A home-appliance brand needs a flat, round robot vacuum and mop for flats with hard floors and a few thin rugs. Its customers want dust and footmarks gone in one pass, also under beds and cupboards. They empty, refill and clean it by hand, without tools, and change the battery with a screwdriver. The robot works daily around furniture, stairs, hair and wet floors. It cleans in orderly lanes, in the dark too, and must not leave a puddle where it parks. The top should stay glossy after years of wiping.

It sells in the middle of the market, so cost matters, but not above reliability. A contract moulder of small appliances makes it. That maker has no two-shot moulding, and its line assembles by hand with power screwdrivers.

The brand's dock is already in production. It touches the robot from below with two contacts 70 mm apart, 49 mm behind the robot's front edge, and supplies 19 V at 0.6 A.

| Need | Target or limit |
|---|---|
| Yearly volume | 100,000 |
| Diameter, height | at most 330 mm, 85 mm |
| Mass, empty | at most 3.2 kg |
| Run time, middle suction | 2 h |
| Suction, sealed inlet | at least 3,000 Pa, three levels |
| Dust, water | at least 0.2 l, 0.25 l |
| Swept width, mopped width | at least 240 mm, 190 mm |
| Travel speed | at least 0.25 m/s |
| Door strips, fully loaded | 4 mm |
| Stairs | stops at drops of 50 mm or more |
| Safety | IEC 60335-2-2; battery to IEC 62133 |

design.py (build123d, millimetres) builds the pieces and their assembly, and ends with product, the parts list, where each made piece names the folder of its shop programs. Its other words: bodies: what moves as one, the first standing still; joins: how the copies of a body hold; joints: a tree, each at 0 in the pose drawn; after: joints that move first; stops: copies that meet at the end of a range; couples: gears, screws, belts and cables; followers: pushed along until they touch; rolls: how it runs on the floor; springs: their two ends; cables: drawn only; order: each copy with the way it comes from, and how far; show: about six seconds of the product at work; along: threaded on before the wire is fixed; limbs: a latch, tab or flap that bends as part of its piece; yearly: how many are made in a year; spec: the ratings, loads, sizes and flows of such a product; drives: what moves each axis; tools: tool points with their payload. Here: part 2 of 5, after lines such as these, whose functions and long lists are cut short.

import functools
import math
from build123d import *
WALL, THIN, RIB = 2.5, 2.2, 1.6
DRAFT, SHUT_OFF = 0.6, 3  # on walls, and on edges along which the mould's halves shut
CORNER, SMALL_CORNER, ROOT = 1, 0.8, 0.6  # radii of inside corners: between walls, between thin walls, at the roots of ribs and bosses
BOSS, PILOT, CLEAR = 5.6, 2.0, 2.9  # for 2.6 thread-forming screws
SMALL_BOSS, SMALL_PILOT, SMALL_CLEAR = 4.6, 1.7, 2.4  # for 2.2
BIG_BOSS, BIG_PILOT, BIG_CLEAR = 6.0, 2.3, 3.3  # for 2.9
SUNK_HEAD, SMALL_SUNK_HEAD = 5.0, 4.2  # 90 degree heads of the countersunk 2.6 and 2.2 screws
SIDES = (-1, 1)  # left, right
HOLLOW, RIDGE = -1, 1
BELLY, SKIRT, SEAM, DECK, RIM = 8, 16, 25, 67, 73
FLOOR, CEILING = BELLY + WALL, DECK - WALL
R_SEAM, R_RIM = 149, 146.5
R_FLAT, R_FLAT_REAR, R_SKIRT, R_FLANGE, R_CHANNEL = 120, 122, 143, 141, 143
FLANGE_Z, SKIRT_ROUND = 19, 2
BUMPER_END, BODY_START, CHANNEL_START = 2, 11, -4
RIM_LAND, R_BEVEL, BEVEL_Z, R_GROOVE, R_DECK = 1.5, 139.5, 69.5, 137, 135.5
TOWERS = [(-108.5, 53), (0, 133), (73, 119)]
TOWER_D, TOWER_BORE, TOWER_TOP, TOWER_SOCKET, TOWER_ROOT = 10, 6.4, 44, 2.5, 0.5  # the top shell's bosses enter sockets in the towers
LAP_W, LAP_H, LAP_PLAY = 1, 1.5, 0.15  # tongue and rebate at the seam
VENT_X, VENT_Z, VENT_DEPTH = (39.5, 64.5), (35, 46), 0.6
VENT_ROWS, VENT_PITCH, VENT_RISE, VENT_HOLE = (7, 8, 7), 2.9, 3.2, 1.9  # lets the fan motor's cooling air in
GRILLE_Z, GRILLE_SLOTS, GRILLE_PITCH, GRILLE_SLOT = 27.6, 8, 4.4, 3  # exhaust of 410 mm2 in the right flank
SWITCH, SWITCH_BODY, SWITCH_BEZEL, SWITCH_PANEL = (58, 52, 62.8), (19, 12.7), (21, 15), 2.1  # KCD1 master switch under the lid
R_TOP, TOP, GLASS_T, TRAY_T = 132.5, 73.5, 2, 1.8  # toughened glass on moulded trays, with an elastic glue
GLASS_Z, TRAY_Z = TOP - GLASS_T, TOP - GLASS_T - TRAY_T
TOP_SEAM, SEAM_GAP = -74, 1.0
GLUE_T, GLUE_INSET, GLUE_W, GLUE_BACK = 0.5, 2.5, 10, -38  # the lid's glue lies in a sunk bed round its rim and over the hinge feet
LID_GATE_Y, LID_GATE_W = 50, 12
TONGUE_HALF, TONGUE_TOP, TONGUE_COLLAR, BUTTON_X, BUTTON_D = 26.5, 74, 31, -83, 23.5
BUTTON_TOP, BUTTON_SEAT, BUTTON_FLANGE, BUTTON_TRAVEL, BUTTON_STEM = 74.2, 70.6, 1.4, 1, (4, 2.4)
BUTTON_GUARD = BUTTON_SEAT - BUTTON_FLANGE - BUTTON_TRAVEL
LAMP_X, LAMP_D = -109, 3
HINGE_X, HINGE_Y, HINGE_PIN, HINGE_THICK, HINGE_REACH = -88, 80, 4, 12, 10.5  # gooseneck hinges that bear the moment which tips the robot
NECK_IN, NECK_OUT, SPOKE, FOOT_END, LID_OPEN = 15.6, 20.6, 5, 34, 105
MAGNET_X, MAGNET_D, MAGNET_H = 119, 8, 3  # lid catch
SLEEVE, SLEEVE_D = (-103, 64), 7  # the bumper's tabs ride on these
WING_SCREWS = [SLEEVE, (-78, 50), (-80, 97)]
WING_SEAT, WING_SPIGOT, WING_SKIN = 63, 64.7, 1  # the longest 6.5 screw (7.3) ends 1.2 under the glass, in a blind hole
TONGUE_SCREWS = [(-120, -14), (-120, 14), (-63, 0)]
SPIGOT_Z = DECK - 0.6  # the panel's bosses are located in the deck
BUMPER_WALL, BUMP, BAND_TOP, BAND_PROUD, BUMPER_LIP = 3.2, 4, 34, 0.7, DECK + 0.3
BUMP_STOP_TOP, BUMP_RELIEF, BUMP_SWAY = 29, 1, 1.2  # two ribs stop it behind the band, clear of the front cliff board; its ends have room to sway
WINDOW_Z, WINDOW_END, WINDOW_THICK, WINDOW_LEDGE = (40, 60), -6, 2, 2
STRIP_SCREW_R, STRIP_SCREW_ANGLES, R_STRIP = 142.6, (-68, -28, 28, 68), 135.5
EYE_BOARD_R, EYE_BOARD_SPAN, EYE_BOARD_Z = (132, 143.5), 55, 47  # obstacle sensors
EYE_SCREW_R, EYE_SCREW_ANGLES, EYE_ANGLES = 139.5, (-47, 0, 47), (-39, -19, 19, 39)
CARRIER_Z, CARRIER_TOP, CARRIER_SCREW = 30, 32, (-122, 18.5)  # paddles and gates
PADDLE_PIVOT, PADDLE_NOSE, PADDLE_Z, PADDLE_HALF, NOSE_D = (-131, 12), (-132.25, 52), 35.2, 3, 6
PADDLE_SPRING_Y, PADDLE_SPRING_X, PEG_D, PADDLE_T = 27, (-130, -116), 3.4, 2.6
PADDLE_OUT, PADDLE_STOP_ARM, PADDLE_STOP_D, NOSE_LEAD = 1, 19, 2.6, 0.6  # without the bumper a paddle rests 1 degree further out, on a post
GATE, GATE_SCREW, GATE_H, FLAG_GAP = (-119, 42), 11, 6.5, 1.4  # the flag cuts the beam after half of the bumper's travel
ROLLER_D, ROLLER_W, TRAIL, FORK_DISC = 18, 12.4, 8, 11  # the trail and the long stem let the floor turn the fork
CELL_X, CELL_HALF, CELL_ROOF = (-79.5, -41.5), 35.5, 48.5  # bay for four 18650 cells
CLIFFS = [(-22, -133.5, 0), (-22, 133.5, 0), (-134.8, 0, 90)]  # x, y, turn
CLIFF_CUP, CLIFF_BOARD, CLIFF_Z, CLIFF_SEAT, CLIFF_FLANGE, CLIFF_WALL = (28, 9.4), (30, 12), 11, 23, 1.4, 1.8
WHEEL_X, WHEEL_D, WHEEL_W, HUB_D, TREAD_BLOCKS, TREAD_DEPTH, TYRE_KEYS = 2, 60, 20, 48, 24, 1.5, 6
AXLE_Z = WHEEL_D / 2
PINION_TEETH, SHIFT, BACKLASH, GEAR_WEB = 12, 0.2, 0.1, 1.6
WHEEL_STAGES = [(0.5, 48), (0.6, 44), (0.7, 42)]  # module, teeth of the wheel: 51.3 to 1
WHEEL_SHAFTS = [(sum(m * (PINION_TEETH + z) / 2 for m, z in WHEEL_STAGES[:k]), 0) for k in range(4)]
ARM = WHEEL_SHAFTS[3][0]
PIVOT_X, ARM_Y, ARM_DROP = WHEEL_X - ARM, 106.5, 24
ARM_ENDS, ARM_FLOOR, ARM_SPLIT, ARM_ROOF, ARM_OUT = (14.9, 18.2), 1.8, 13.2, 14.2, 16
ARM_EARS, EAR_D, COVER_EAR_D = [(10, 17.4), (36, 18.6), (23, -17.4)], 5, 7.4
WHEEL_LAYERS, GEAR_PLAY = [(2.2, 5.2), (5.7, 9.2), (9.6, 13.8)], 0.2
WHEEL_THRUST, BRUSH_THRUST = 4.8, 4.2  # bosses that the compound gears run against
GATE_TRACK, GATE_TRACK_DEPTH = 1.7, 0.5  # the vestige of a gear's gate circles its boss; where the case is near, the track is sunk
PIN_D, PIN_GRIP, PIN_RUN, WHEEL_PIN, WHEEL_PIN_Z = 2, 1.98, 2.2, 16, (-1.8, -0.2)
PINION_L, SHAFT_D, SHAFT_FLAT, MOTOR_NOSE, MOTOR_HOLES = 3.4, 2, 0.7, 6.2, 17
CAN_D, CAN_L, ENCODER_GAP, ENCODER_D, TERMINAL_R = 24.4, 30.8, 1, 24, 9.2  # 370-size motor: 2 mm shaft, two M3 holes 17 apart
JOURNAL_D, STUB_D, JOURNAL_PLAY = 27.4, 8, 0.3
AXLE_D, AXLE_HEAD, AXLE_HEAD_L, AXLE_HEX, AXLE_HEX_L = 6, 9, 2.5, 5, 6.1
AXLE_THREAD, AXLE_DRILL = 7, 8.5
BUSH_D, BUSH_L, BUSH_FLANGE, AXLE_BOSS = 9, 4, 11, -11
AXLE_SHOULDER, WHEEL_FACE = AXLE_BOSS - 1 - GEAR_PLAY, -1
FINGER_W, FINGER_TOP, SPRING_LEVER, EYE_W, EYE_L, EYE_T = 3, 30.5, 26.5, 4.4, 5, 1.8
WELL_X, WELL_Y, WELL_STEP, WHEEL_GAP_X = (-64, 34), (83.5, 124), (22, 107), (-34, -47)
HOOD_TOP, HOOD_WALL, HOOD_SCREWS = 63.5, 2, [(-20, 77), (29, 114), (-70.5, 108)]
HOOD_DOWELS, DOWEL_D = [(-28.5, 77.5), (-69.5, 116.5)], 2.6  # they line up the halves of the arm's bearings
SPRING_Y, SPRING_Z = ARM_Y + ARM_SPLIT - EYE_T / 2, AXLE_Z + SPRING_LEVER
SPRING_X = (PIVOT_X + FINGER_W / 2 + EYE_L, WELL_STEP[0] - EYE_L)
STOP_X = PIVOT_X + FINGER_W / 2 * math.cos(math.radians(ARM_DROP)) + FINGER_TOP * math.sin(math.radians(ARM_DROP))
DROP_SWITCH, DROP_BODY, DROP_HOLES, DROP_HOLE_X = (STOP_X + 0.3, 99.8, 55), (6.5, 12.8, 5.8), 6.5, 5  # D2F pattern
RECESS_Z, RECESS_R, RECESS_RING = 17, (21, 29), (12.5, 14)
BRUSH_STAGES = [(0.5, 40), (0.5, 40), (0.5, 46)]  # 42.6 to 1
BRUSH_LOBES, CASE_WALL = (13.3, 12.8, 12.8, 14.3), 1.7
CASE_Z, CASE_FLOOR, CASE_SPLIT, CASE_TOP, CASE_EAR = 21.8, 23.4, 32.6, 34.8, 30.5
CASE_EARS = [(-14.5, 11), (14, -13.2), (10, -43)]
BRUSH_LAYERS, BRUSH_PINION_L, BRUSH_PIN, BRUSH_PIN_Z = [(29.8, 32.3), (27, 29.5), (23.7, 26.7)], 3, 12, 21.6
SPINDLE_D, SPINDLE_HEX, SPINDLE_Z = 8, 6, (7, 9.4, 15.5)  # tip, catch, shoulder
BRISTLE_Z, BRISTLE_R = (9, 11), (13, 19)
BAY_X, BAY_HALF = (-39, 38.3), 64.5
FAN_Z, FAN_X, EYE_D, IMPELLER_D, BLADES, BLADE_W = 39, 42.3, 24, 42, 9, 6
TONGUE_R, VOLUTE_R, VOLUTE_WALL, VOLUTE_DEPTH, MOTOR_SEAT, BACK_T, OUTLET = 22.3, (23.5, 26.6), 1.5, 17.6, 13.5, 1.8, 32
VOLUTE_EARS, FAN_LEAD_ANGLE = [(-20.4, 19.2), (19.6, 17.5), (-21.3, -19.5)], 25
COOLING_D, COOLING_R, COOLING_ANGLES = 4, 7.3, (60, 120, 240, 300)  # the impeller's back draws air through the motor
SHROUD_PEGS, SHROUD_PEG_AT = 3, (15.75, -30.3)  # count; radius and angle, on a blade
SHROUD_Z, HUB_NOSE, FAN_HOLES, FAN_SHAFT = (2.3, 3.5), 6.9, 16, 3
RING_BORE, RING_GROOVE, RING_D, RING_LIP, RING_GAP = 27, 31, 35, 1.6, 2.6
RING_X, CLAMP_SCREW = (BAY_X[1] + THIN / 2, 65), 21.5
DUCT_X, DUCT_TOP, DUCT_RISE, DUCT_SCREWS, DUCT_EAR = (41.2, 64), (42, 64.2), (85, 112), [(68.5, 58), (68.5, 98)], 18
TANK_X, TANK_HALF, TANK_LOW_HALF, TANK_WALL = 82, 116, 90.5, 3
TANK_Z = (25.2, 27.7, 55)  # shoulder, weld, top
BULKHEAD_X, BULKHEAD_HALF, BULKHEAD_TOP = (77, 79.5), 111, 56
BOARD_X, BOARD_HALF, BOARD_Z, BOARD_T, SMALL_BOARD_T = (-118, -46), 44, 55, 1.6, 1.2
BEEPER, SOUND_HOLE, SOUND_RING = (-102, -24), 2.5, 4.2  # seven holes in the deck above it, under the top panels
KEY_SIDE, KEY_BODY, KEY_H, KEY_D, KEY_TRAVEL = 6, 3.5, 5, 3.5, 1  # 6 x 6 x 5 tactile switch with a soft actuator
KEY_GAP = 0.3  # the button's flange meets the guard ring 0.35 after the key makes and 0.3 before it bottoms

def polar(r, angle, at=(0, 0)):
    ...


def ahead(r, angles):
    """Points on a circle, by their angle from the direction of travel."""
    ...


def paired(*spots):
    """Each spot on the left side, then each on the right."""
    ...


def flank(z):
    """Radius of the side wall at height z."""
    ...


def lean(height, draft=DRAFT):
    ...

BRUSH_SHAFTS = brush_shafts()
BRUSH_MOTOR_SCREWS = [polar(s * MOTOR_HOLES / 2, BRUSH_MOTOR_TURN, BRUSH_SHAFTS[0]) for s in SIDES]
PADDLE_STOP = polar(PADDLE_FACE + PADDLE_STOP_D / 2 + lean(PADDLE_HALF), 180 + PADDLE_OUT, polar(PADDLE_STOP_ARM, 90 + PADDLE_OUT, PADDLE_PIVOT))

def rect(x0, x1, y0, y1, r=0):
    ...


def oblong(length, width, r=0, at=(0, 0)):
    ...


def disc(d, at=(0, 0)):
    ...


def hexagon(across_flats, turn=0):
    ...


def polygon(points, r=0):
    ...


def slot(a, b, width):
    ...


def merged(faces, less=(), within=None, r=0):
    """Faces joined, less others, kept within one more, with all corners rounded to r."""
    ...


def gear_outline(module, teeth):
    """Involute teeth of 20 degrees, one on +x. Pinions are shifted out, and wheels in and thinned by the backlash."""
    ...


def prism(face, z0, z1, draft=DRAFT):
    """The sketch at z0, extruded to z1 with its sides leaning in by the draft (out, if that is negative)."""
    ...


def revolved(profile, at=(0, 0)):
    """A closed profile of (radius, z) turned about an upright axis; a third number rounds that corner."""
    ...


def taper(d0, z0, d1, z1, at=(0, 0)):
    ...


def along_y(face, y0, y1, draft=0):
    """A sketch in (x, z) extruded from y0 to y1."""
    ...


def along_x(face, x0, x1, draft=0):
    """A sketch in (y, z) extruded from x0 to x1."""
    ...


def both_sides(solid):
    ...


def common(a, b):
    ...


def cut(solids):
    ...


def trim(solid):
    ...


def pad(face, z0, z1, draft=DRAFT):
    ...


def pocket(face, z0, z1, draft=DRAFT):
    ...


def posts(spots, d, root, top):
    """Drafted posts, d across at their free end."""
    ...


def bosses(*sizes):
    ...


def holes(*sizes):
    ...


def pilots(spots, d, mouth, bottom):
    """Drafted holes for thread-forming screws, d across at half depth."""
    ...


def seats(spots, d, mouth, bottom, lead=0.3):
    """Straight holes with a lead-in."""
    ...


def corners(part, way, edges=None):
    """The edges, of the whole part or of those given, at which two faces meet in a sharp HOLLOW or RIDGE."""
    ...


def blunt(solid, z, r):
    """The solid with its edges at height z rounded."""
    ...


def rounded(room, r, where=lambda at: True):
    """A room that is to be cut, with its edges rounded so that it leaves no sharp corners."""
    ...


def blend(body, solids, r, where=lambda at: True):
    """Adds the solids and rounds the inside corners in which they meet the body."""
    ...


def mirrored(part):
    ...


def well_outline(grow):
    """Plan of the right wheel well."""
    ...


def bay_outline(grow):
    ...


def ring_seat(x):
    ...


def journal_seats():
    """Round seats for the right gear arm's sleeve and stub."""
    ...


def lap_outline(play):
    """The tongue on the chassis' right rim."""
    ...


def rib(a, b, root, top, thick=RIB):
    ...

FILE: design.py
def make_caster_roller():
    r, half = ROLLER_D / 2, ROLLER_W / 2
    side = [(r - 0.25, half - 2, 3), (r - 1.2, half - 0.2), (r - 2.2, half - 0.2), (r - 2.4, 1, 0.8), (3.3, 1, 0.8), (3.2, half), (1.7, half)]
    with BuildPart() as roller:
        add(revolved([(r, 0), *side, (1.6, 0), *[(x, -z, *rounding) for x, z, *rounding in side[::-1]]]))
    return roller.part


# ---------------------------------------------------------------- Top shell
def rim_top():
    """The bevelled rim that shell and bumper share, from outside in."""
    return [(R_SEAM, SEAM), (R_RIM, RIM, 0.6), (R_RIM - RIM_LAND, RIM, 1.5), (R_BEVEL, BEVEL_Z)]


def inside_wall(inset):
    """The room within the side wall."""
    return taper(2 * (flank(SEAM - 5) - inset), SEAM - 5, 2 * (flank(RIM + 5) - inset), RIM + 5)


def behind_channel():
    return prism(rect(CHANNEL_START, 200, -200, 200), DECK, 0, SHUT_OFF)


def tank_notch():
    return prism(rect(TANK_X, 200, -TANK_HALF - 0.8, TANK_HALF + 0.8), SEAM, TANK_Z[2] + 0.5)


def bay_room():
    return prism(bay_outline(0.3), FAN_Z, RIM + 30, -DRAFT)


def battery_notch():
    """In the bay's front wall, over the battery box."""
    return prism(rect(CELL_X[1] - 5, BAY_X[0] + 5, -CELL_HALF - WALL - 0.5, CELL_HALF + WALL + 0.5), CELL_ROOF + WALL + 0.3, FAN_Z, -SHUT_OFF)


def vent():
    """A sunk panel on the left flank with three staggered rows of holes."""
    x, z = sum(VENT_X) / 2, sum(VENT_Z) / 2
    spots = [(x + (k - (n - 1) / 2) * VENT_PITCH, z + (row - 1) * VENT_RISE) for row, n in enumerate(VENT_ROWS) for k in range(n)]
    panel = along_y(rect(*VENT_X, *VENT_Z, 2), -200, -120).cut(inside_wall(VENT_DEPTH))
    return [panel, *[along_y(disc(VENT_HOLE, at), -160, 4 - math.sqrt(flank(z) ** 2 - at[0] ** 2)) for at in spots]]


def grille():
    """Level slots in the right flank, across the mouth of the exhaust duct."""
    x0, x1 = DUCT_X[0] + THIN + 0.5, DUCT_X[1] - THIN - 0.5
    heights = [GRILLE_Z + k * GRILLE_PITCH for k in range(GRILLE_SLOTS)]
    return [along_y(rect(x0, x1, z, z + GRILLE_SLOT, 1), 120, 160).cut(inside_wall(WALL + 0.5)) for z in heights]


def hinge_slots():
    half = HINGE_THICK / 2 + 0.3
    return both_sides(prism(rect(HINGE_X - 8, HINGE_X + NECK_OUT + 1, HINGE_Y - half, HINGE_Y + half), DECK, CEILING - 2, -DRAFT))


@functools.cache
def make_top_shell():
    r_wall = R_CHANNEL - 2 * lean(DECK - SEAM)
    with BuildPart() as shell:
        # Rear wall and rim, channel walls and deck
        add(revolved([(0, SEAM), *rim_top(), (R_BEVEL - 1, DECK, CORNER), (0, DECK)]))
        trim(prism(rect(BODY_START, 200, -200, 200), SEAM, RIM + 1))
        blend(shell, [common(taper(2 * R_CHANNEL, SEAM, 2 * r_wall, DECK), behind_channel())], CORNER, lambda at: at.Z < DECK - 1)
        room = revolved([(0, SEAM), (R_SEAM - WALL, SEAM), (flank(BEVEL_Z) - WALL, BEVEL_Z, 0.7), (R_BEVEL + 1.6, DECK + 0.5, 1), (R_BEVEL + 0.8, CEILING), (0, CEILING)])
        room = common(room, prism(rect(BODY_START + WALL, 200, -200, 200), SEAM, RIM, DRAFT))
        cut(rounded(room, ROOT, lambda at: SEAM + 1 < at.Z < BULKHEAD_TOP))
        cut(taper(2 * (R_CHANNEL - WALL), SEAM, 2 * (r_wall - WALL), CEILING))
        pad(disc(2 * R_DECK), CEILING, DECK, 0)
        cut(tank_notch())
        cut(both_sides(prism(lap_outline(LAP_PLAY), SEAM, SEAM + LAP_H + 0.2, 0)))
        # Upper half of the bin bay
        blend(shell, [prism(bay_outline(0.3 + THIN), FAN_Z, CEILING + 1, -DRAFT)], CORNER)
        cut(bay_room())
        cut([battery_notch(), ring_seat(RING_X[0])])
        # Ribs over the tank and along the front edge, and bosses
        grid = [rect(BULKHEAD_X[0] + 1, 160, y - 1, y + 1) for y in (-90, -66, -42, -18, 18, 42, 66, 90)] + [rect(x - 1, x + 1, -160, 160) for x in (96, 112)]
        blend(shell, [prism(merged(grid + [rect(*BULKHEAD_X, -BULKHEAD_HALF, BULKHEAD_HALF)], within=disc(2 * R_BEVEL - 1)), CEILING + 1, BULKHEAD_TOP + 0.1)], SMALL_CORNER)
        add([prism(oblong(36, RIB, at=at), BULKHEAD_TOP + 1, TANK_Z[2] + 0.4) for at in paired((102, 42))])
        blend(shell, [prism(merged([disc(2 * R_DECK - 9)], [disc(2 * R_DECK - 13)], polygon([(0, 0), *ahead(300, (-58, 0, 58))]), SMALL_CORNER), CEILING + 1, CEILING - 6)], ROOT)
        blend(shell, posts(paired(*TOWERS), BIG_BOSS, CEILING + 1, TOWER_TOP), TOWER_ROOT)
        pilots(paired(*TOWERS), BIG_PILOT, TOWER_TOP, TOWER_TOP + 13)
        bosses([(MAGNET_X, 0)], MAGNET_D + 4, CEILING + 1, DECK - MAGNET_H - 2)
        holes([(MAGNET_X, 0)], MAGNET_D + 0.1, DECK, DECK - MAGNET_H)
        # Hinge saddles and slots
        add([prism(oblong(HINGE_PIN + 4, 2 * HINGE_REACH + 4, 1, at), CEILING + 1, CEILING - 1.5, 0) for at in paired((HINGE_X, HINGE_Y))])
        cut(both_sides(along_y(disc(HINGE_PIN + 0.3, (HINGE_X, DECK)), HINGE_Y - HINGE_REACH - 0.3, HINGE_Y + HINGE_REACH + 0.3)))
        cut(hinge_slots())
        # Sound holes, button guard ring and guide, lamp hole, panel screws
        holes([BEEPER, *[polar(SOUND_RING, 60 * k, BEEPER) for k in range(6)]], SOUND_HOLE, DECK, CEILING)
        add(revolved([(BUTTON_D / 2 - 0.6, DECK - 1), (BUTTON_D / 2 + 1, DECK - 1), (BUTTON_D / 2 + 1, BUTTON_GUARD), (BUTTON_D / 2 - 0.6, BUTTON_GUARD)], (BUTTON_X, 0)))
        pocket(oblong(BUTTON_STEM[0] + 0.4, BUTTON_STEM[1] + 0.4, at=(BUTTON_X, 0)), DECK, CEILING, 0)
        holes([(LAMP_X, 0)], LAMP_D + 0.2, DECK, CEILING)
        for spots, d in ((paired(SLEEVE), SLEEVE_D), (paired(*WING_SCREWS[1:]), SMALL_BOSS)):
            bosses(spots, d + 3.3, CEILING + 1, WING_SEAT)
            holes(spots, d + 0.3, DECK, WING_SPIGOT)
        holes(paired(*WING_SCREWS) + TONGUE_SCREWS, SMALL_CLEAR, DECK, WING_SEAT)
        holes(TONGUE_SCREWS, SMALL_BOSS + 0.3, DECK, SPIGOT_Z)
        cut([prism(slot((x, y), (x + BUMP, y), 6.2), DECK, CEILING, 0) for x, y in ahead(EYE_SCREW_R, EYE_SCREW_ANGLES)])  # room for the bumper's posts
        cut(vent() + grille())
        # Sunk seat for the master switch
        (x, y, z), (length, width) = SWITCH, SWITCH_BEZEL
        pad(oblong(width + 5, length + 5, 3, (x, y)), CEILING + 1, z - SWITCH_PANEL)
        pocket(oblong(width + 0.6, length + 0.6, 1, (x, y)), DECK, z)
        pocket(oblong(SWITCH_BODY[1] + 0.2, SWITCH_BODY[0] + 0.2, at=(x, y)), z, z - SWITCH_PANEL, 0)
    return shell.part


def tongue_outline(grow):
    return slot((-200, 0), (BUTTON_X, 0), 2 * (TONGUE_HALF + grow))


def collar_outline(grow):
    return disc(2 * (TONGUE_COLLAR + grow), (BUTTON_X, 0))


def lid_outline(inset):
    notch = oblong(10, 36, 3, (R_TOP + 2 - inset, 0))
    return merged([disc(2 * (R_TOP - inset))], [collar_outline(SEAM_GAP + inset), notch], rect(TOP_SEAM + SEAM_GAP / 2 + inset, 200, -200, 200))


def wing_outline(inset):
    return merged([disc(2 * (R_TOP - inset))], within=rect(-200, TOP_SEAM - SEAM_GAP / 2 - inset, TONGUE_HALF + SEAM_GAP + inset, 200))


def pane(outline):
    with BuildPart() as glass:
        pad(outline, 0, GLASS_T - 0.3, 0)
        pad(outline, GLASS_T - 0.3, GLASS_T, 45)
    return glass.part


def make_lid_glass():
    return pane(lid_outline(0))


def make_right_wing_glass():
    return pane(wing_outline(0))


def make_left_wing_glass():
    return mirrored(make_right_wing_glass())


def make_lid():
    low = DECK + 0.4
    field = merged([disc(2 * (R_TOP - GLUE_INSET - GLUE_W))], within=rect(GLUE_BACK, 200, -200, 200))
    full_wall = [field, disc(MAGNET_D + 3, (MAGNET_X, 0)), slot((TOP_SEAM, LID_GATE_Y), (GLUE_BACK, LID_GATE_Y), LID_GATE_W + 4)]
    with BuildPart() as lid:
        pad(lid_outline(0.5), TRAY_Z, GLASS_Z, 0)
        # Bed for the glue, which leaves the wall whole over the magnet and behind the gate
        pocket(merged([lid_outline(GLUE_INSET)], full_wall), GLASS_Z, GLASS_Z - GLUE_T)
        # Sockets for the hinge arms, stiffening ribs and the magnet's boss
        add([rib((HINGE_X + NECK_IN + 1, y + s * (HINGE_THICK / 2 + 0.9)), (HINGE_X + FOOT_END, y + s * (HINGE_THICK / 2 + 0.9)), TRAY_Z, low) for _, y in paired((0, HINGE_Y)) for s in SIDES])
        add([prism(rect(x0, x1, y0, y1), TRAY_Z, low, 0) for x0, x1, y0, y1 in
             [(-50, 100, y - 0.7, y + 0.7) for y in (-72, 72)] + [(-50, 70, y - 0.7, y + 0.7) for y in (-100, 100)]
             + [(x - 0.7, x + 0.7, -half, half) for x, half in ((-49.3, 112), (46, 114), (58, 110), (69.3, 104), (84, 92), (99.3, 76))]])
        bosses([(MAGNET_X, 0)], MAGNET_D + 3, TRAY_Z, DECK)
        holes([(MAGNET_X, 0)], MAGNET_D + 0.1, DECK, DECK + MAGNET_H + 0.2)
    return lid.part


def make_hinge_arm():
    """Gooseneck about its pin, in (x, z) of the robot."""
    sector = polygon([(0, 0), polar(40, -LID_OPEN), polar(40, -45), (40, TRAY_Z - DECK), (0, TRAY_Z - DECK)])
    neck = merged([disc(2 * NECK_OUT)], [disc(2 * NECK_IN)], sector)
    spoke = slot((0, 0), polar(NECK_OUT - SPOKE / 2 - 0.3, -LID_OPEN), SPOKE)
    foot = rect(NECK_IN + 1, FOOT_END, 0.3, TRAY_Z - DECK)
    profile = merged([neck, spoke, foot])
    with BuildPart() as arm:
        for s in SIDES:
            pad(profile, 0, s * HINGE_THICK / 2)
            bosses([(0, 0)], HINGE_PIN - 0.1, s, s * HINGE_REACH)
    return arm.part


def make_right_wing():
    with BuildPart() as wing:
        pad(wing_outline(0.3), TRAY_Z, GLASS_Z, 0)
        # Bearing caps and the stop for the hinge arm, bumper sleeve and screw bosses
        add([prism(oblong(HINGE_PIN + 4, 3, at=(HINGE_X, HINGE_Y + s * (HINGE_REACH - 2))), TRAY_Z, DECK, 0) for s in SIDES])
        cut(along_y(disc(HINGE_PIN + 0.3, (HINGE_X, DECK)), HINGE_Y - HINGE_REACH - 2, HINGE_Y + HINGE_REACH + 2))
        pad(oblong(5, HINGE_THICK - 2, at=(TOP_SEAM - 4, HINGE_Y)), TRAY_Z, DECK + SPOKE / 2, 0)
        bosses(WING_SCREWS[:1], SLEEVE_D, TRAY_Z, WING_SPIGOT)
        bosses(WING_SCREWS[1:], SMALL_BOSS, TRAY_Z, WING_SPIGOT)
        pilots(WING_SCREWS, SMALL_PILOT, WING_SPIGOT, GLASS_Z - WING_SKIN)
    return wing.part


def make_left_wing():
    return mirrored(make_right_wing())


def make_button_panel():
    under = TONGUE_TOP - WALL
    outline = lambda inset: merged([tongue_outline(-inset)], within=disc(2 * (R_TOP - inset)))
    collar = lambda inset: merged([collar_outline(-inset)], within=rect(TOP_SEAM + SEAM_GAP / 2 + inset, 0, -50, 50))
    with BuildPart() as panel:
        pad(outline(0), TRAY_Z, TONGUE_TOP - 0.5)
        pad(outline(0.04), TONGUE_TOP - 0.5, TONGUE_TOP, 45)
        pad(collar(0), TRAY_Z, TOP - 0.2)
        pocket(merged([outline(RIB), collar(RIB)]), TRAY_Z, under, 0)
        bosses([(BUTTON_X, 0)], BUTTON_D + 3.4, under, BUTTON_SEAT)
        bosses(TONGUE_SCREWS, SMALL_BOSS, under, SPIGOT_Z)
        holes([(BUTTON_X, 0)], BUTTON_D + 0.6, BUTTON_SEAT, TONGUE_TOP, True)
        holes([(LAMP_X, 0)], LAMP_D + 0.1, under, TONGUE_TOP)
        pilots(TONGUE_SCREWS, SMALL_PILOT, SPIGOT_Z, under + 0.3)
    return panel.part


def make_button():
    r, foot = BUTTON_D / 2, BUTTON_SEAT - BUTTON_FLANGE
    with BuildPart() as button:
        add(revolved([(0, BUTTON_TOP), (r - 0.05, BUTTON_TOP, 0.8), (r, BUTTON_SEAT), (r + 1.5, BUTTON_SEAT), (r + 1.5, foot),
                      (r - 1.5, foot), (r - 1.6, BUTTON_TOP - 2, 0.8), (0, BUTTON_TOP - 2)]))
        pad(oblong(BUTTON_STEM[0] + 0.2, BUTTON_STEM[1] + 0.2), BUTTON_TOP - 1, BOARD_Z + BOARD_T + KEY_H + KEY_GAP)
    return button.part


def make_light_guide():
    top, collar = TONGUE_TOP, TONGUE_TOP - WALL - 0.05
    with BuildPart() as guide:
        add(taper(LAMP_D + 1.4, DECK, LAMP_D + 1.3, collar))
        add(taper(LAMP_D, collar, LAMP_D - 0.06, top))
        add(taper(LAMP_D, DECK, LAMP_D - 0.2, BOARD_Z + BOARD_T + 2.4))
    return guide.part


# ---------------------------------------------------------------- Bumper
def before_gap():
    return prism(rect(-200, BUMPER_END, -200, 200), SEAM, RIM + 30)


def window_outline(grow):
    (z0, z1), end = (WINDOW_Z[0] - grow, WINDOW_Z[1] + grow), WINDOW_END + grow
    return polygon([(-200, z0), (end, z0), (end - lean(z1 - z0), z1), (-200, z1)], 3)


def window_seat():
    return along_y(window_outline(0), -200, 200).cut(inside_wall(WINDOW_THICK))


def sensor_openings():
    """Through the wall behind the window: one ahead, then those of the left and of the right flank."""
    z0, z1 = WINDOW_Z[0] + WINDOW_LEDGE, WINDOW_Z[1] - WINDOW_LEDGE
    through = lambda solid: solid.cut(inside_wall(BUMPER_WALL + 0.2))
    right = [through(along_y(face, 70, 160)) for face in (rect(-122, -62, z0, z1, 1), rect(-45, -18, z0, z1, 1))]
    return [through(along_x(rect(-60, 60, z0, z1, 2), -160, -120))], [opening.mirror(Plane.XZ) for opening in right], right

@functools.cache
def make_bumper():
    under = BUMPER_LIP
    screws = ahead(STRIP_SCREW_R, STRIP_SCREW_ANGLES)
    with BuildPart() as bumper:
        add(revolved([*rim_top(), (R_GROOVE, BEVEL_Z), (R_GROOVE, under), (R_BEVEL + 1.2, under), (flank(BEVEL_Z) - BUMPER_WALL, BEVEL_Z), (R_SEAM - BUMPER_WALL, SEAM)]))
        # The rubbing band stands out most at the front, and ends with the window
        band = revolved([(R_SEAM - 2.8, SEAM), (R_SEAM + 0.3, SEAM), (R_SEAM + 0.15, BAND_TOP, 0.4), (R_SEAM - 2.8, BAND_TOP)], (-BAND_PROUD, 0))
        add(common(band, prism(rect(-200, WINDOW_END, -200, 200), SEAM, RIM)))
        trim(before_gap())
        # Fins that keep each emitter's light from its receiver
        fins = [rib(polar(R_BEVEL + 1, 180 - a), polar(R_SEAM, 180 - a), BEVEL_Z + 0.2, EYE_BOARD_Z + BOARD_T + 0.4) for a in EYE_ANGLES]
        add([common(fin, inside_wall(BUMPER_WALL - 0.5)) for fin in fins])
        cut(window_seat())
        cut([opening for side in sensor_openings() for opening in side])
        # Relief in front of the cliff board
        half = CLIFF_BOARD[0] / 2 + BUMP_RELIEF
        pocket(merged([disc(2 * (R_SEAM - BUMPER_WALL + BUMP_RELIEF))], within=rect(-200, CLIFFS[2][0], -half, half)), SEAM, CLIFF_BACK + BUMP_RELIEF)
        # Screw ribs for the strip, posts for the sensor board, slotted guide tabs
        for angle in STRIP_SCREW_ANGLES:
            plan = slot(polar(STRIP_SCREW_R, 180 - angle), polar(R_SEAM + 5, 180 - angle), SMALL_BOSS - 0.6)
            add(common(prism(plan, SEAM, BEVEL_Z + 0.5, -DRAFT), inside_wall(BUMPER_WALL - 0.5)))
        pilots(screws, SMALL_PILOT, SEAM, SEAM + 9)
        bosses(ahead(EYE_SCREW_R, EYE_SCREW_ANGLES), SMALL_BOSS - 0.2, under + 1, EYE_BOARD_Z + BOARD_T)
        pilots(ahead(EYE_SCREW_R, EYE_SCREW_ANGLES), SMALL_PILOT, EYE_BOARD_Z + BOARD_T, EYE_BOARD_Z + 9)
        for x, y in paired(SLEEVE):
            pad(merged([slot((-160, y), (x, y), SLEEVE_D + 6)], [slot((x - BUMP, y), (x, y), SLEEVE_D + 0.3)], disc(2 * R_GROOVE + 2)), under, BEVEL_Z, 0)
    return bumper.part


def make_window():
    with BuildPart() as window:
        add(inside_wall(0))
        cut(inside_wall(WINDOW_THICK))
        trim(along_y(window_outline(-0.15), -160, 160))
    return window.part


def strip_end():
    return prism(rect(-200, BUMPER_END, -200, 200), SEAM, SKIRT - 1)


def strip_room():
    """Above the strip's flange and within its wall."""
    floor, r = SKIRT + WALL, R_SEAM - WALL - 0.2
    return revolved([(0, floor), (r, floor, SMALL_CORNER), (r + lean(SEAM - floor, SHUT_OFF), SEAM), (0, SEAM)])


def make_bumper_strip():
    screws = ahead(STRIP_SCREW_R, STRIP_SCREW_ANGLES)
    with BuildPart() as strip:
        add(revolved([(R_STRIP, SKIRT), (R_SEAM - 0.2, SKIRT, SKIRT_ROUND), (R_SEAM, SEAM), (R_STRIP, SEAM)]))
        cut(strip_room())
        trim(strip_end())
        # Notches round the cliff sensors and wheel wells; the ends still reach under the chassis
        side = CLIFFS[1][1] + 7
        clearance = [rect(CLIFFS[2][0] - CLIFF_CUP[1] / 2 - CLIFF_WALL - BUMP - 0.5, 0, -16.5, 16.5, 3), rect(WELL_X[0] - 7, 10, -WELL_Y[1] - 3.2, WELL_Y[1] + 3.2, 5),
                     rect(-42.5, 10, -side, side, 3), merged([rect(-42.5, CHANNEL_START, -side - BUMP_SWAY, side + BUMP_SWAY, 3)], within=disc(2 * (R_SEAM - WALL - 0.3)))]
        cut([prism(face, SKIRT, SEAM, 0) for face in clearance])
        bosses(screws, 8, SKIRT + 1, SEAM)
        holes(screws, 5, SKIRT, SEAM - 2, True)
        holes(screws, SMALL_CLEAR, SEAM, SEAM - 2)
    return strip.part


def spring_windows():
    """Openings under the carrier's spring pegs, for the steel that forms them."""
    x, y = PADDLE_SPRING_X[1], PADDLE_SPRING_Y
    window = prism(rect(x - 3.6, x + 1, y - 2.4, y + 2.4), CARRIER_Z, PADDLE_Z, SHUT_OFF)
    return both_sides(common(window, prism(rect(x - 10, x + 0.05, 0, 2 * y), CARRIER_Z, PADDLE_Z)))


def make_paddle_carrier():
    back, gate_screws = PADDLE_SPRING_X[1] + 2, paired((GATE[0], GATE[1] + GATE_SCREW))
    side = [(-137, 17), (-136, 33), (-126, 33), (-124, 57), (back, 57)]
    with BuildPart() as carrier:
        pad(polygon(side + [(x, -y) for x, y in side[::-1]], 2), CARRIER_Z, CARRIER_TOP, 0)
        pocket(rect(-145, -121, -6.5, 6.5, 2), CARRIER_Z, CARRIER_TOP, 0)  # way for the front cliff sensor's lead
        bosses(paired(PADDLE_PIVOT), BOSS, CARRIER_TOP - 1, PADDLE_Z + PADDLE_HALF + 0.3)
        bosses(paired(PADDLE_STOP), PADDLE_STOP_D, CARRIER_TOP - 1, PADDLE_Z + PADDLE_HALF)
        bosses(gate_screws, SMALL_BOSS, CARRIER_Z + 1, CARRIER_Z - 4)
        add([prism(rect(PADDLE_SPRING_X[1], back, y - 4, y + 4), CARRIER_TOP, PADDLE_Z + 3.5) for _, y in paired((0, PADDLE_SPRING_Y))])
        cut(spring_windows())
        add([along_x(disc(PEG_D, (y, PADDLE_Z)), PADDLE_SPRING_X[1] + 1, PADDLE_SPRING_X[1] - 3, 3) for _, y in paired((0, PADDLE_SPRING_Y))])
        pilots(paired(PADDLE_PIVOT), PILOT, PADDLE_Z + 4, CARRIER_Z)
        holes(paired(CARRIER_SCREW), CLEAR, CARRIER_TOP, CARRIER_Z)
        pilots(gate_screws, SMALL_PILOT, CARRIER_TOP, CARRIER_Z - 4)
    return carrier.part


def make_paddle():
    """The right one, about its pivot; turned over, it is the left one."""
    x, y = PADDLE_PIVOT
    nose, seat = (PADDLE_NOSE[0] - x, PADDLE_NOSE[1] - y), PADDLE_SPRING_X[0] - x
    profile = merged([disc(BOSS + 4), rect(seat - PADDLE_T, seat, 0, nose[1])], [disc(BOSS + 0.35)])
    r, land = NOSE_D / 2, PADDLE_HALF - NOSE_LEAD
    with BuildPart() as paddle:
        for s in SIDES:
            pad(profile, 0, s * PADDLE_HALF)
            # The nose is chamfered, so that the bumper slides down over it
            add(revolved([(0, 0), (r, 0), (r - lean(land), s * land), (r - NOSE_LEAD, s * PADDLE_HALF), (0, s * PADDLE_HALF)], nose))
            pocket(disc(NOSE_D - 3.4, nose), 0, s * PADDLE_HALF, -DRAFT)
            pad(rect(0, GATE[0] - x - FLAG_GAP, GATE[1] - y - 0.7, GATE[1] - y + 0.7), 0, s * (PADDLE_HALF - 1), 0)
        add(along_x(disc(PEG_D, (PADDLE_SPRING_Y - y, 0)), seat - 1, seat + 3, 3))
    return paddle.part


# ---------------------------------------------------------------- Gears
def compound_gear(wheel, wheel_width, pinion_module, pinion_length):
    """A wheel on z = 0 with the next stage's pinion on top, to run on a steel pin."""
    with BuildPart() as gear:
        pad(gear_outline(*wheel), 0, wheel_width, 0)
        pad(gear_outline(pinion_module, PINION_TEETH), wheel_width, wheel_width + pinion_length, 0)
        root = wheel[0] * (wheel[1] / 2 - 1.5)
        pocket(merged([disc(2 * root - 3.2)], [disc(pinion_module * (PINION_TEETH + 2))]), 0, wheel_width - GEAR_WEB, 3)
        seats([(0, 0)], PIN_RUN, 0, wheel_width + pinion_length)
    return gear.part


def gate_track(at, thrust):
    return merged([disc(thrust + 2 * GATE_TRACK + 0.4, at)], [disc(thrust + 0.1, at)])


def make_motor_pinion():
    bore = merged([disc(SHAFT_D - 0.06)], within=rect(-2, SHAFT_FLAT - 0.03, -2, 2))
    with BuildPart() as pinion:
        pad(gear_outline(WHEEL_STAGES[0][0], PINION_TEETH), 0, PINION_L, 0)
        pocket(bore, 0, PINION_L, 0)
    return pinion.part


def make_first_wheel_gear():
    (z0, z1), top = WHEEL_LAYERS[0], WHEEL_LAYERS[1][1] + GEAR_PLAY
    return compound_gear(WHEEL_STAGES[0], z1 - z0, WHEEL_STAGES[1][0], top - z1)


def make_second_wheel_gear():
    (z0, z1), top = WHEEL_LAYERS[1], ARM_ROOF - GEAR_PLAY
    return compound_gear(WHEEL_STAGES[1], z1 - z0, WHEEL_STAGES[2][0], top - z1)


def make_axle_gear():
    z0, z1 = WHEEL_LAYERS[2]
    with BuildPart() as gear:
        pad(gear_outline(*WHEEL_STAGES[2]), z0, z1, 0)
        bosses([(0, 0)], AXLE_D + 3.2, z0, ARM_FLOOR + 1 + GEAR_PLAY)
        pocket(merged([disc(23)], [disc(14)]), z1, z0 + 1.8, 3)
        pocket(hexagon(AXLE_HEAD + 0.05), z1, z1 - AXLE_HEAD_L, 0)
        seats([(0, 0)], AXLE_D + 0.05, z1 - AXLE_HEAD_L, 0)
    return gear.part


def make_brush_gear():
    return compound_gear(BRUSH_STAGES[0], BRUSH_LAYERS[0][1] - BRUSH_LAYERS[0][0], BRUSH_STAGES[1][0], BRUSH_PINION_L)


def make_spindle_gear():
    """The brush drive's last wheel with its shaft; the split hexagon clicks into the brush hub, and its ramps let go at about 25 N."""
    (z0, z1), (tip, catch, shoulder), flat = BRUSH_LAYERS[2], SPINDLE_Z, SPINDLE_HEX / 2
    with BuildPart() as gear:
        pad(gear_outline(*BRUSH_STAGES[2]), z0, z1, 0)
        bosses([(0, 0)], SPINDLE_D - 0.14, z0, shoulder)
        pad(hexagon(SPINDLE_HEX + 0.04, 30), shoulder, tip)
        for s in SIDES:
            barb = [(flat - 0.5, catch + 0.6), (flat + 0.5, catch - 0.4), (flat + 0.5, catch - 0.6), (flat - 0.5, tip + 0.1)]
            add(along_y(polygon([(s * x, z) for x, z in barb]), -1.4, 1.4))
        pocket(oblong(3, 12), tip, shoulder + 1.5)
        pocket(merged([disc(17)], [disc(9)]), z1, z0 + 1.6, 3)
        holes([(0, 0)], 3.3, z1, shoulder + 3, True)
    return gear.part


# ---------------------------------------------------------------- Wheel module (the left one has y up)
def arm_outline(grow):
    """Two round ends and their tangents."""
    r0, r1 = (r + grow for r in ARM_ENDS)
    angle = 90 + math.degrees(math.asin((r1 - r0) / ARM))
    a, b = polar(r0, angle), polar(r1, angle, (ARM, 0))
    with BuildSketch() as sketch:
        with BuildLine():
            ThreePointArc(a, (-r0, 0), (a[0], -a[1]))
            Line((a[0], -a[1]), (b[0], -b[1]))
            ThreePointArc((b[0], -b[1]), (ARM + r1, 0), b)
            Line(b, a)
        make_face()
    return sketch.face()


def arm_rim(ear):
    return merged([arm_outline(0), *[slot((x, y * 0.6), (x, y), ear) for x, y in ARM_EARS]])


def make_left_gear_arm():
    inner, outer = ARM_Y - WELL_Y[0], ARM_Y - WELL_Y[0] + THIN + 0.8
    first, second, axle = WHEEL_SHAFTS[1:]
    with BuildPart() as arm:
        pad(arm_rim(EAR_D), ARM_SPLIT, 0)
        pad(rect(-FINGER_W / 2, FINGER_W / 2, ARM_ENDS[0] - 1, FINGER_TOP), ARM_SPLIT, 0)
        fillet(corners(arm.part, HOLLOW), CORNER)
        pad(merged([rect(0, FINGER_W / 2 + EYE_L, SPRING_LEVER - EYE_W / 2, SPRING_LEVER + EYE_W / 2, 1)], [disc(1.8, (EYE_L - 0.8, SPRING_LEVER))]), ARM_SPLIT, ARM_SPLIT - EYE_T, 0)
        pad(arm_outline(1 - THIN), ARM_SPLIT, ARM_ROOF - 0.1, 0)  # lap
        cut(blunt(prism(arm_outline(-THIN), ARM_ROOF, ARM_FLOOR, 0.8), ARM_FLOOR, CORNER))
        # Motor sleeve, which is the inner journal; axle boss; seats of the gear pins
        blend(arm, posts([axle], BUSH_D + 4, 0.5, AXLE_BOSS), CORNER)
        add(revolved([(0, 0), (JOURNAL_D / 2 + 0.9, 0), (JOURNAL_D / 2 + 0.55, GEAR_PLAY - inner), (JOURNAL_D / 2, GEAR_PLAY - inner), (JOURNAL_D / 2 - 0.06, -outer), (0, -outer)]))
        for at, z, face in zip((first, second), WHEEL_PIN_Z, (WHEEL_LAYERS[0][0], WHEEL_LAYERS[1][0])):
            bosses([at], 4.8, 0.5, z - 1.2)
            bosses([at], WHEEL_THRUST, 0.5, face - GEAR_PLAY)
            seats([at], PIN_GRIP, face - GEAR_PLAY, z)
        pocket(gate_track(first, WHEEL_THRUST), ARM_FLOOR, ARM_FLOOR - GATE_TRACK_DEPTH, 10)
        cut(blunt(taper(CAN_D + 0.9, -outer, CAN_D + 0.15, 0), 0, CORNER))
        holes([(0, 0)], MOTOR_NOSE + 0.1, 0, ARM_FLOOR)
        holes([(0, s * MOTOR_HOLES / 2) for s in SIDES], 3.3, 0, ARM_FLOOR)
        seats([axle], BUSH_D - 0.08, ARM_FLOOR, ARM_FLOOR - BUSH_L - 0.3)
        seats([axle], BUSH_D - 0.08, AXLE_BOSS, AXLE_BOSS + BUSH_L + 0.3)
        holes([axle], BUSH_D - 1, ARM_FLOOR - BUSH_L, AXLE_BOSS, True)
        pilots(ARM_EARS, SMALL_PILOT + 0.05, ARM_SPLIT, 5)
    return arm.part


def make_right_gear_arm():
    return mirrored(make_left_gear_arm())


def make_left_arm_cover():
    first, second, _ = WHEEL_SHAFTS[1:]
    collar = WELL_Y[1] - ARM_Y - GEAR_PLAY
    with BuildPart() as cover:
        pad(arm_rim(COVER_EAR_D), ARM_SPLIT, ARM_OUT, 0)
        pocket(arm_outline(1.1 - THIN), ARM_SPLIT, ARM_ROOF, 0)
        bosses([(0, 0)], STUB_D + 3, ARM_OUT - 1, collar)
        bosses([(0, 0)], STUB_D - 0.04, ARM_OUT, collar + THIN + 0.5)
        holes([(0, 0)], STUB_D - 3.2, ARM_ROOF, collar + 1, True)
        bosses([first], 4.8, ARM_ROOF + 0.5, WHEEL_LAYERS[1][1] + 2 * GEAR_PLAY)
        bosses([second], 4.8, ARM_OUT - 0.5, ARM_OUT + 1.1)
        seats([first], PIN_D + 0.05, WHEEL_LAYERS[1][1] + 2 * GEAR_PLAY, WHEEL_PIN_Z[0] + WHEEL_PIN + 0.2)
        seats([second], PIN_D + 0.05, ARM_ROOF, WHEEL_PIN_Z[1] + WHEEL_PIN + 0.2)
        cut([taper(SMALL_CLEAR, ARM_OUT - 0.9, SMALL_SUNK_HEAD, ARM_OUT, at) for at in ARM_EARS])
        holes(ARM_EARS, SMALL_CLEAR, ARM_OUT, ARM_SPLIT)
    return cover.part


def make_right_arm_cover():
    return mirrored(make_left_arm_cover())


def make_axle():
    top, end = WHEEL_LAYERS[2][1], AXLE_SHOULDER - AXLE_HEX_L
    with BuildPart() as axle:
        pad(hexagon(AXLE_HEAD), top - AXLE_HEAD_L, top, 0)
        pad(disc(AXLE_D), top - AXLE_HEAD_L, AXLE_SHOULDER, 0)
        pad(hexagon(AXLE_HEX), AXLE_SHOULDER, end, 0)
        holes([(0, 0)], 2.5, end, end + AXLE_THREAD)  # M2.5
        cut(revolved([(0, end), (1.025, end), (1.025, end + AXLE_DRILL), (0, end + AXLE_DRILL + 0.6)]))
    return axle.part


def tyre_keys(grow):
    return [oblong(3 + 2 * grow, 3 + 2 * grow, at=(HUB_D / 2 - 0.5, 0)).moved(Rot(0, 0, 360 * (k + 0.25) / TYRE_KEYS)) for k in range(TYRE_KEYS)]


def make_wheel_hub():
    back, r = WHEEL_FACE - WHEEL_W, HUB_D / 2
    web = AXLE_SHOULDER - AXLE_HEX_L  # flush with the axle's end, so that the screw seats on steel
    with BuildPart() as hub:
        add(revolved([(0, web), (r - WALL, web, CORNER), (r - WALL + 0.05, back), (r + 1.5, back), (r + 1.5, back + 1.5), (r + 0.2, back + 1.5), (r, WHEEL_FACE), (r - THIN, WHEEL_FACE),
                      (r - THIN - 0.2, web + WALL, CORNER), (0, web + WALL)]))
        add([prism(key, back + 1, WHEEL_FACE) for key in tyre_keys(0)])
        blend(hub, posts([(0, 0)], AXLE_HEX + 4.6, web + 1, AXLE_SHOULDER), CORNER)
        blend(hub, [prism(rect(4, r - 1.5, -0.7, 0.7).moved(Rot(0, 0, 60 * k + 45)), web + 1, AXLE_SHOULDER - 0.5) for k in range(6)], ROOT, lambda at: at.Z < AXLE_SHOULDER - 0.6)
        pocket(hexagon(AXLE_HEX + 0.16), AXLE_SHOULDER, web)
    return hub.part


def make_tyre():
    """Two rows of staggered blocks."""
    back, middle, r = WHEEL_FACE - WHEEL_W + 1.5, WHEEL_FACE - WHEEL_W / 2, WHEEL_D / 2
    with BuildPart() as tyre:
        add(revolved([(HUB_D / 2 + 0.23, back), (r, back, 1), (r, WHEEL_FACE, 1), (HUB_D / 2 + 0.03, WHEEL_FACE)]))
        cut([prism(rect(r - TREAD_DEPTH, r + 1, -1.3, 1.3).moved(Rot(0, 0, 360 * (k + row / 2) / TREAD_BLOCKS)), middle, end, 0)
             for row, end in enumerate((back, WHEEL_FACE)) for k in range(TREAD_BLOCKS)])
        cut([prism(key, back, WHEEL_FACE, 0) for key in tyre_keys(0)])
    return tyre.part


def hood_body(grow):
    """The right hood's outside, or with grow = 0 the room in it."""
    (x0, x1), (y0, y1), (xs, ys) = WELL_X, WELL_Y, WELL_STEP
    top, r = HOOD_TOP - HOOD_WALL + min(grow, HOOD_WALL), 1 + 1.5 * grow
    slope = [(x0 - 10, AXLE_Z - 1), (x0 - 10, top - 33 + 1.2 * grow), (PIVOT_X - 2.8 - grow / 2, top), (xs + 10, top), (xs + 10, AXLE_Z - 1)]
    with BuildPart() as body:
        pad(rect(x0 - grow - 0.2, xs + grow + 0.2, y0 - grow - 0.2, y1 + grow + 0.2, r), AXLE_Z, top)
        trim(along_y(polygon(slope), 0, 200))
        arch = along_y(disc(2 * (x1 - WHEEL_X + 0.25 + grow), (WHEEL_X, AXLE_Z - 1.3)), 0, 200)
        add(common(arch, prism(rect(WHEEL_X + 6, x1 + 10, y0 - grow - 0.2, ys + grow + 0.2), AXLE_Z, top)))
    return body.solid()


def spring_slot():
    return prism(rect(PIVOT_X - 2, WELL_STEP[0] - 0.1, SPRING_Y - 3.8, SPRING_Y + 3.8), SPRING_Z, HOOD_TOP + 30, -SHUT_OFF)


def seat_cores():
    """The steel in the hood's bearing seats; its ends lean, since the cavity shuts on them."""
    return [common(seat, prism(well_outline(2.9), AXLE_Z, HOOD_TOP, SHUT_OFF)) for seat in journal_seats()]


def lead_notch():
    return prism(oblong(6, 8, at=(DROP_SWITCH[0] + 11, WELL_Y[0] - 2)), SPRING_Z - 2, HOOD_TOP + 30, -SHUT_OFF)


DROP_SCREWS = [(DROP_SWITCH[0] + DROP_HOLE_X, DROP_SWITCH[1] + s * DROP_HOLES / 2) for s in SIDES]
ARM_REST = (PIVOT_X + ARM_EARS[1][0], ARM_Y + 5)


@functools.cache
def make_right_wheel_hood():
    roof, switch_top = HOOD_TOP - HOOD_WALL, DROP_SWITCH[2] + DROP_BODY[2] / 2
    (inner, rear, front), (round_dowel, slotted_dowel) = HOOD_SCREWS, HOOD_DOWELS
    with BuildPart() as hood:
        add(hood_body(HOOD_WALL))
        for ear in (rect(round_dowel[0] - 3, inner[0] + 3.5, inner[1] - 3.5, WELL_Y[0] + 3, 3), slot(rear, (rear[0] - 8, rear[1]), 7),
                    rect(front[0] - 3.5, WELL_X[0] + 4, front[1] - 3.5, slotted_dowel[1] + 3.3, 3)):
            pad(ear, AXLE_Z, AXLE_Z + WALL, 0)
        cut(rounded(hood_body(0), ROOT, lambda at: at.Z > AXLE_Z + 1))
        cut(journal_seats() + [spring_slot(), lead_notch()])
        # Spring eye, stops for both ends of the arm's swing, bosses for the drop switch
        pad(merged([rect(SPRING_X[1], WELL_STEP[0] + 1, SPRING_Y - EYE_W / 2, SPRING_Y + EYE_W / 2, 1)], [disc(1.8, (SPRING_X[1] + 2.3, SPRING_Y))]), SPRING_Z - EYE_T / 2, SPRING_Z + EYE_T / 2, 0)
        pad(rect(STOP_X - 0.05, STOP_X + 8, SPRING_Y - 6.3, SPRING_Y - 4.2), roof + 1, SPRING_Z - 2)
        pad(oblong(8, 2.4, at=ARM_REST), roof + 1, AXLE_Z + ARM_EARS[1][1] + 2.43)
        bosses(DROP_SCREWS, SMALL_BOSS, roof + 1, switch_top)
        pilots(DROP_SCREWS, 1.55, switch_top, HOOD_TOP)
        holes(HOOD_SCREWS, CLEAR, AXLE_Z, AXLE_Z + WALL)
        seats([round_dowel], DOWEL_D + 0.08, AXLE_Z, AXLE_Z + WALL)
        way = (Vector(slotted_dowel) - Vector(round_dowel)).normalized() * 0.3
        pocket(slot(*(tuple(Vector(slotted_dowel) + way * s)[:2] for s in SIDES), DOWEL_D + 0.08), AXLE_Z, AXLE_Z + WALL, 0)
    return hood.part


def make_left_wheel_hood():
    return mirrored(make_right_wheel_hood())


# ---------------------------------------------------------------- Brush drive (the right one, about its spindle)
def case_outline(grow, ears=False):
    lobes = [disc(2 * (r + grow), at) for r, at in zip(BRUSH_LOBES, BRUSH_SHAFTS)]
    nearest = lambda ear: min(BRUSH_SHAFTS, key=lambda at: math.dist(at, ear))
    return merged(lobes + [slot(nearest(ear), ear, 6.4) for ear in CASE_EARS if ears])


def make_right_brush_case():
    _, first, second, spindle = BRUSH_SHAFTS
    room = prism(case_outline(-CASE_WALL), CASE_SPLIT, CASE_FLOOR, 0.8)
    with BuildPart() as case:
        pad(case_outline(0), CASE_SPLIT, CASE_Z, 0.8)
        pad(case_outline(0, True), CASE_SPLIT, CASE_EAR, 0.8)
        cut(blunt(room.fillet(SMALL_CORNER, corners(room, HOLLOW)), CASE_FLOOR, SMALL_CORNER))
        blend(case, posts([spindle], SPINDLE_D + 4, CASE_Z + 1, RECESS_Z), SMALL_CORNER)
        bosses([spindle], SPINDLE_D + 3, CASE_Z + 1, BRUSH_LAYERS[2][0] - 0.1)
        holes([spindle], SPINDLE_D + 0.3, BRUSH_LAYERS[2][0], RECESS_Z, True)
        for at, (z, _) in zip((first, second), BRUSH_LAYERS):
            bosses([at], 4.6, CASE_Z + 1, BRUSH_PIN_Z - 1.2)
            bosses([at], 4.2, CASE_Z + 1, z - BRUSH_PINION_L - GEAR_PLAY)
            seats([at], PIN_GRIP, z - BRUSH_PINION_L - GEAR_PLAY, BRUSH_PIN_Z)
        holes(CASE_EARS, CLEAR, CASE_EAR, CASE_SPLIT)
    return case.part


def make_left_brush_case():
    return mirrored(make_right_brush_case())


def make_right_brush_lid():
    motor, first, second, spindle = BRUSH_SHAFTS
    with BuildPart() as lid:
        pad(case_outline(0, True), CASE_SPLIT, CASE_TOP, 0)
        pocket(gate_track(first, BRUSH_THRUST), CASE_SPLIT, CASE_SPLIT + GATE_TRACK_DEPTH, 10)
        bosses([second], BRUSH_THRUST, CASE_SPLIT + 1, BRUSH_LAYERS[1][1] + GEAR_PLAY)
        bosses([spindle], 5.6, CASE_SPLIT + 1, BRUSH_LAYERS[2][1] + GEAR_PLAY)
        bosses([spindle], 3.05, BRUSH_LAYERS[2][1] + 1, BRUSH_LAYERS[2][0])
        holes([spindle], 2.8, CASE_TOP, BRUSH_LAYERS[2][1] + 1.8, True)
        seats([first], PIN_D + 0.05, CASE_SPLIT, BRUSH_PIN_Z + BRUSH_PIN + 0.2)
        seats([second], PIN_D + 0.05, BRUSH_LAYERS[1][1] + GEAR_PLAY, BRUSH_PIN_Z + BRUSH_PIN + 0.2)
        holes([motor], MOTOR_NOSE + 0.1, CASE_SPLIT, CASE_TOP)
        holes(CASE_EARS + BRUSH_MOTOR_SCREWS, CLEAR, CASE_SPLIT, CASE_TOP)
    return lid.part


def make_left_brush_lid():
    return mirrored(make_right_brush_lid())


def make_brush_hub():
    (z0, z1), (r0, r1), (_, catch, shoulder) = BRISTLE_Z, BRISTLE_R, SPINDLE_Z
    with BuildPart() as hub:
        add(revolved([(0, catch + 0.1), (5.4, catch + 0.1), (5.5, z1), (r0 - 2.1, z1), (r0 - 2, z0), (r0 - 0.3, z0), (r0 + 0.04, z0 + 0.4), (r0 + 0.04, z1), (r1, z1), (r1, z1 + 1.2), (r1 - 2, z1 + 2),
                      (5.5, z1 + 2), (5.4, shoulder), (0, shoulder)]))
        pocket(hexagon(SPINDLE_HEX + 0.2, 30), shoulder, catch)
    return hub.part


def make_brush_cap():
    (z0, _), (r0, r1) = BRISTLE_Z, BRISTLE_R
    with BuildPart() as cap:
        add(revolved([(0, 4.2), (4, 4.4, 12), (8, 5.6, 8), (11, z0 - 1.6), (r1 - 3, z0 - 1.6), (r1 - 2, z0 - 0.8), (r1 - 2, z0), (r0 - 2.1, z0), (r0 - 2.2, z0 + 1), (r0 - 3.2, z0 + 1), (r0 - 3.4, z0 - 0.6), (7.4, 7.1), (3.8, 6.1), (0, 5.8)]))
    return cap.part


def make_felt_washer():
    with BuildPart() as felt:
        pad(merged([disc(SPINDLE_D + 7)], [disc(SPINDLE_D)]), 0, RECESS_Z - SPINDLE_Z[2], 0)
    return felt.part


# ---------------------------------------------------------------- Fan (z along its axis, y up)
def volute_outline(grow):
    """A spiral of a half and a quarter circle, from the tongue over the top to the outlet at the lower right."""
    (r0, r1), mouth = VOLUTE_R, OUTLET + (grow == 0) * 30
    first = (TONGUE_R - r0, 0)
    second = (first[0] - r0 + r1, 0)
    tongue = polar(r0 + grow, math.degrees(math.asin(grow / (r0 + grow))), first)
    side, bottom = polar(r0 + grow, 180, first), polar(r1 + grow, 270, second)
    with BuildSketch() as sketch:
        with BuildLine():
            ThreePointArc(tongue, polar(r0 + grow, 90, first), side)
            ThreePointArc(side, polar(r1 + grow, 225, second), bottom)
            Polyline(bottom, (mouth, bottom[1]), (mouth, grow), tongue)
        make_face()
    return sketch.face()


def volute_rim(ear):
    return merged([volute_outline(VOLUTE_WALL), *[slot((x * 0.7, y * 0.7), (x, y), ear) for x, y in VOLUTE_EARS]])


def volute_room():
    return blunt(prism(volute_outline(0), VOLUTE_DEPTH, VOLUTE_WALL), VOLUTE_WALL, SMALL_CORNER)


def volute_mouth():
    """The outlet flares at its end, since the mould shuts along its sides."""
    flare = lean(VOLUTE_DEPTH - VOLUTE_WALL, SHUT_OFF) - 0.1
    return prism(rect(OUTLET - 2.5, OUTLET + flare, -VOLUTE_R[1] - flare, flare), VOLUTE_DEPTH, VOLUTE_WALL, SHUT_OFF)


def make_volute():
    with BuildPart() as volute:
        pad(volute_rim(5), VOLUTE_DEPTH, 0)
        fillet(corners(volute.part, HOLLOW), SMALL_CORNER)
        cut(volute_room())
        cut(volute_mouth())
        blend(volute, posts([(0, 0)], RING_BORE, 0.5, -4.6), SMALL_CORNER)
        cut(taper(EYE_D + 0.2, VOLUTE_WALL, EYE_D - 0.2, -4.6))
        add([prism(merged([oblong(1.2, RING_BORE, at=(x, 0))], within=disc(EYE_D + 1)), -4.6, -2.2, 0) for x in (-6, 0, 6)])  # finger guard
        pilots(VOLUTE_EARS, SMALL_PILOT, VOLUTE_DEPTH, VOLUTE_DEPTH - 9.5)
    return volute.part


def lead_trough(grow):
    return rect(8, IMPELLER_D / 2 - 0.3 + grow, -2 - grow, 2 + grow, 0.8 + grow).moved(Rot(0, 0, FAN_LEAD_ANGLE))


def cooling_holes():
    return [polar(COOLING_R, angle) for angle in COOLING_ANGLES]


def make_fan_back():
    """The motor's cup stands in the scroll; the trough for its leads closes the scroll behind the tongue."""
    face, floor, end = VOLUTE_DEPTH + BACK_T, MOTOR_SEAT + BACK_T, RING_X[1] - FAN_X + RING_GAP / 2 + RING_LIP
    with BuildPart() as back:
        pad(volute_rim(6.6), VOLUTE_DEPTH, face, 0)
        bosses([(0, 0)], RING_BORE, face, end)
        bosses([(0, 0)], RING_BORE + 0.4, VOLUTE_DEPTH, MOTOR_SEAT)
        pad(lead_trough(1.2), VOLUTE_DEPTH, MOTOR_SEAT)
        holes([(0, 0)], RING_BORE - 2.4, end, floor, True)
        pocket(lead_trough(0), floor, end, -DRAFT)
        holes([(0, 0)], 7, MOTOR_SEAT, floor)
        holes([(s * FAN_HOLES / 2, 0) for s in SIDES], 2.2, MOTOR_SEAT, floor)
        holes(cooling_holes(), COOLING_D, MOTOR_SEAT, floor)
        cut([taper(SMALL_CLEAR, face - 0.9, SMALL_SUNK_HEAD, face, at) for at in VOLUTE_EARS])
        holes(VOLUTE_EARS, SMALL_CLEAR, VOLUTE_DEPTH, face)
    return back.part


def shroud_pegs():
    r, angle = SHROUD_PEG_AT
    return [polar(r, angle + 360 * k / SHROUD_PEGS) for k in range(SHROUD_PEGS)]


def make_impeller():
    """Back disc, hub and backward-curved blades."""
    z0 = SHROUD_Z[1]
    z1, r0, r1 = z0 + BLADE_W, EYE_D / 2 - 1, IMPELLER_D / 2 - 0.2
    with BuildSketch() as blade:
        with BuildLine():
            front, back = [polar(r0, 0), polar(16, -27), polar(r1, -47)], [polar(r1 - 1.1, -50.5), polar(15.5, -33.5), polar(r0, -11)]
            ThreePointArc(*front)
            Line(front[2], back[0])
            ThreePointArc(*back)
            Line(back[2], front[0])
        make_face()
    with BuildPart() as impeller:
        pad(disc(IMPELLER_D), z1, z1 + 1.4, 0)
        add(taper(7, z1, 6, HUB_NOSE))
        add([prism(blade.face().moved(Rot(0, 0, 360 * k / BLADES)), z1, z0, 1) for k in range(BLADES)])
        bosses(shroud_pegs(), 0.9, z0, SHROUD_Z[0] + 0.2)
        pocket(merged([disc(FAN_SHAFT - 0.03)], within=rect(-2, FAN_SHAFT / 2 - 0.41, -2, 2)), z1 + 1.4, HUB_NOSE, 0)
    return impeller.part


def make_impeller_shroud():
    with BuildPart() as shroud:
        pad(merged([disc(IMPELLER_D)], [disc(EYE_D)]), *SHROUD_Z, 0)
        pad(merged([disc(EYE_D + 2.4)], [disc(EYE_D)]), SHROUD_Z[0], SHROUD_Z[0] - 0.4, 0)
        holes(shroud_pegs(), 1, *SHROUD_Z)
    return shroud.part


def make_fan_ring():
    """Rubber mount, squeezed 12% on its spigot; the bin's port seal slides over the front one's bevel."""
    r0, r1, r2, z1, z2 = RING_BORE / 2 - 0.25, RING_GROOVE / 2, RING_D / 2, RING_GAP / 2, RING_GAP / 2 + RING_LIP
    half = [(r0, z2 - SMALL_CORNER), (r0 + SMALL_CORNER, z2), (r2 - 1.2, z2), (r2, z1 + 0.4), (r2, z1), (r1, z1)]
    with BuildPart() as ring:
        add(revolved(half + [(r, -z) for r, z in half[::-1]]))
    return ring.part
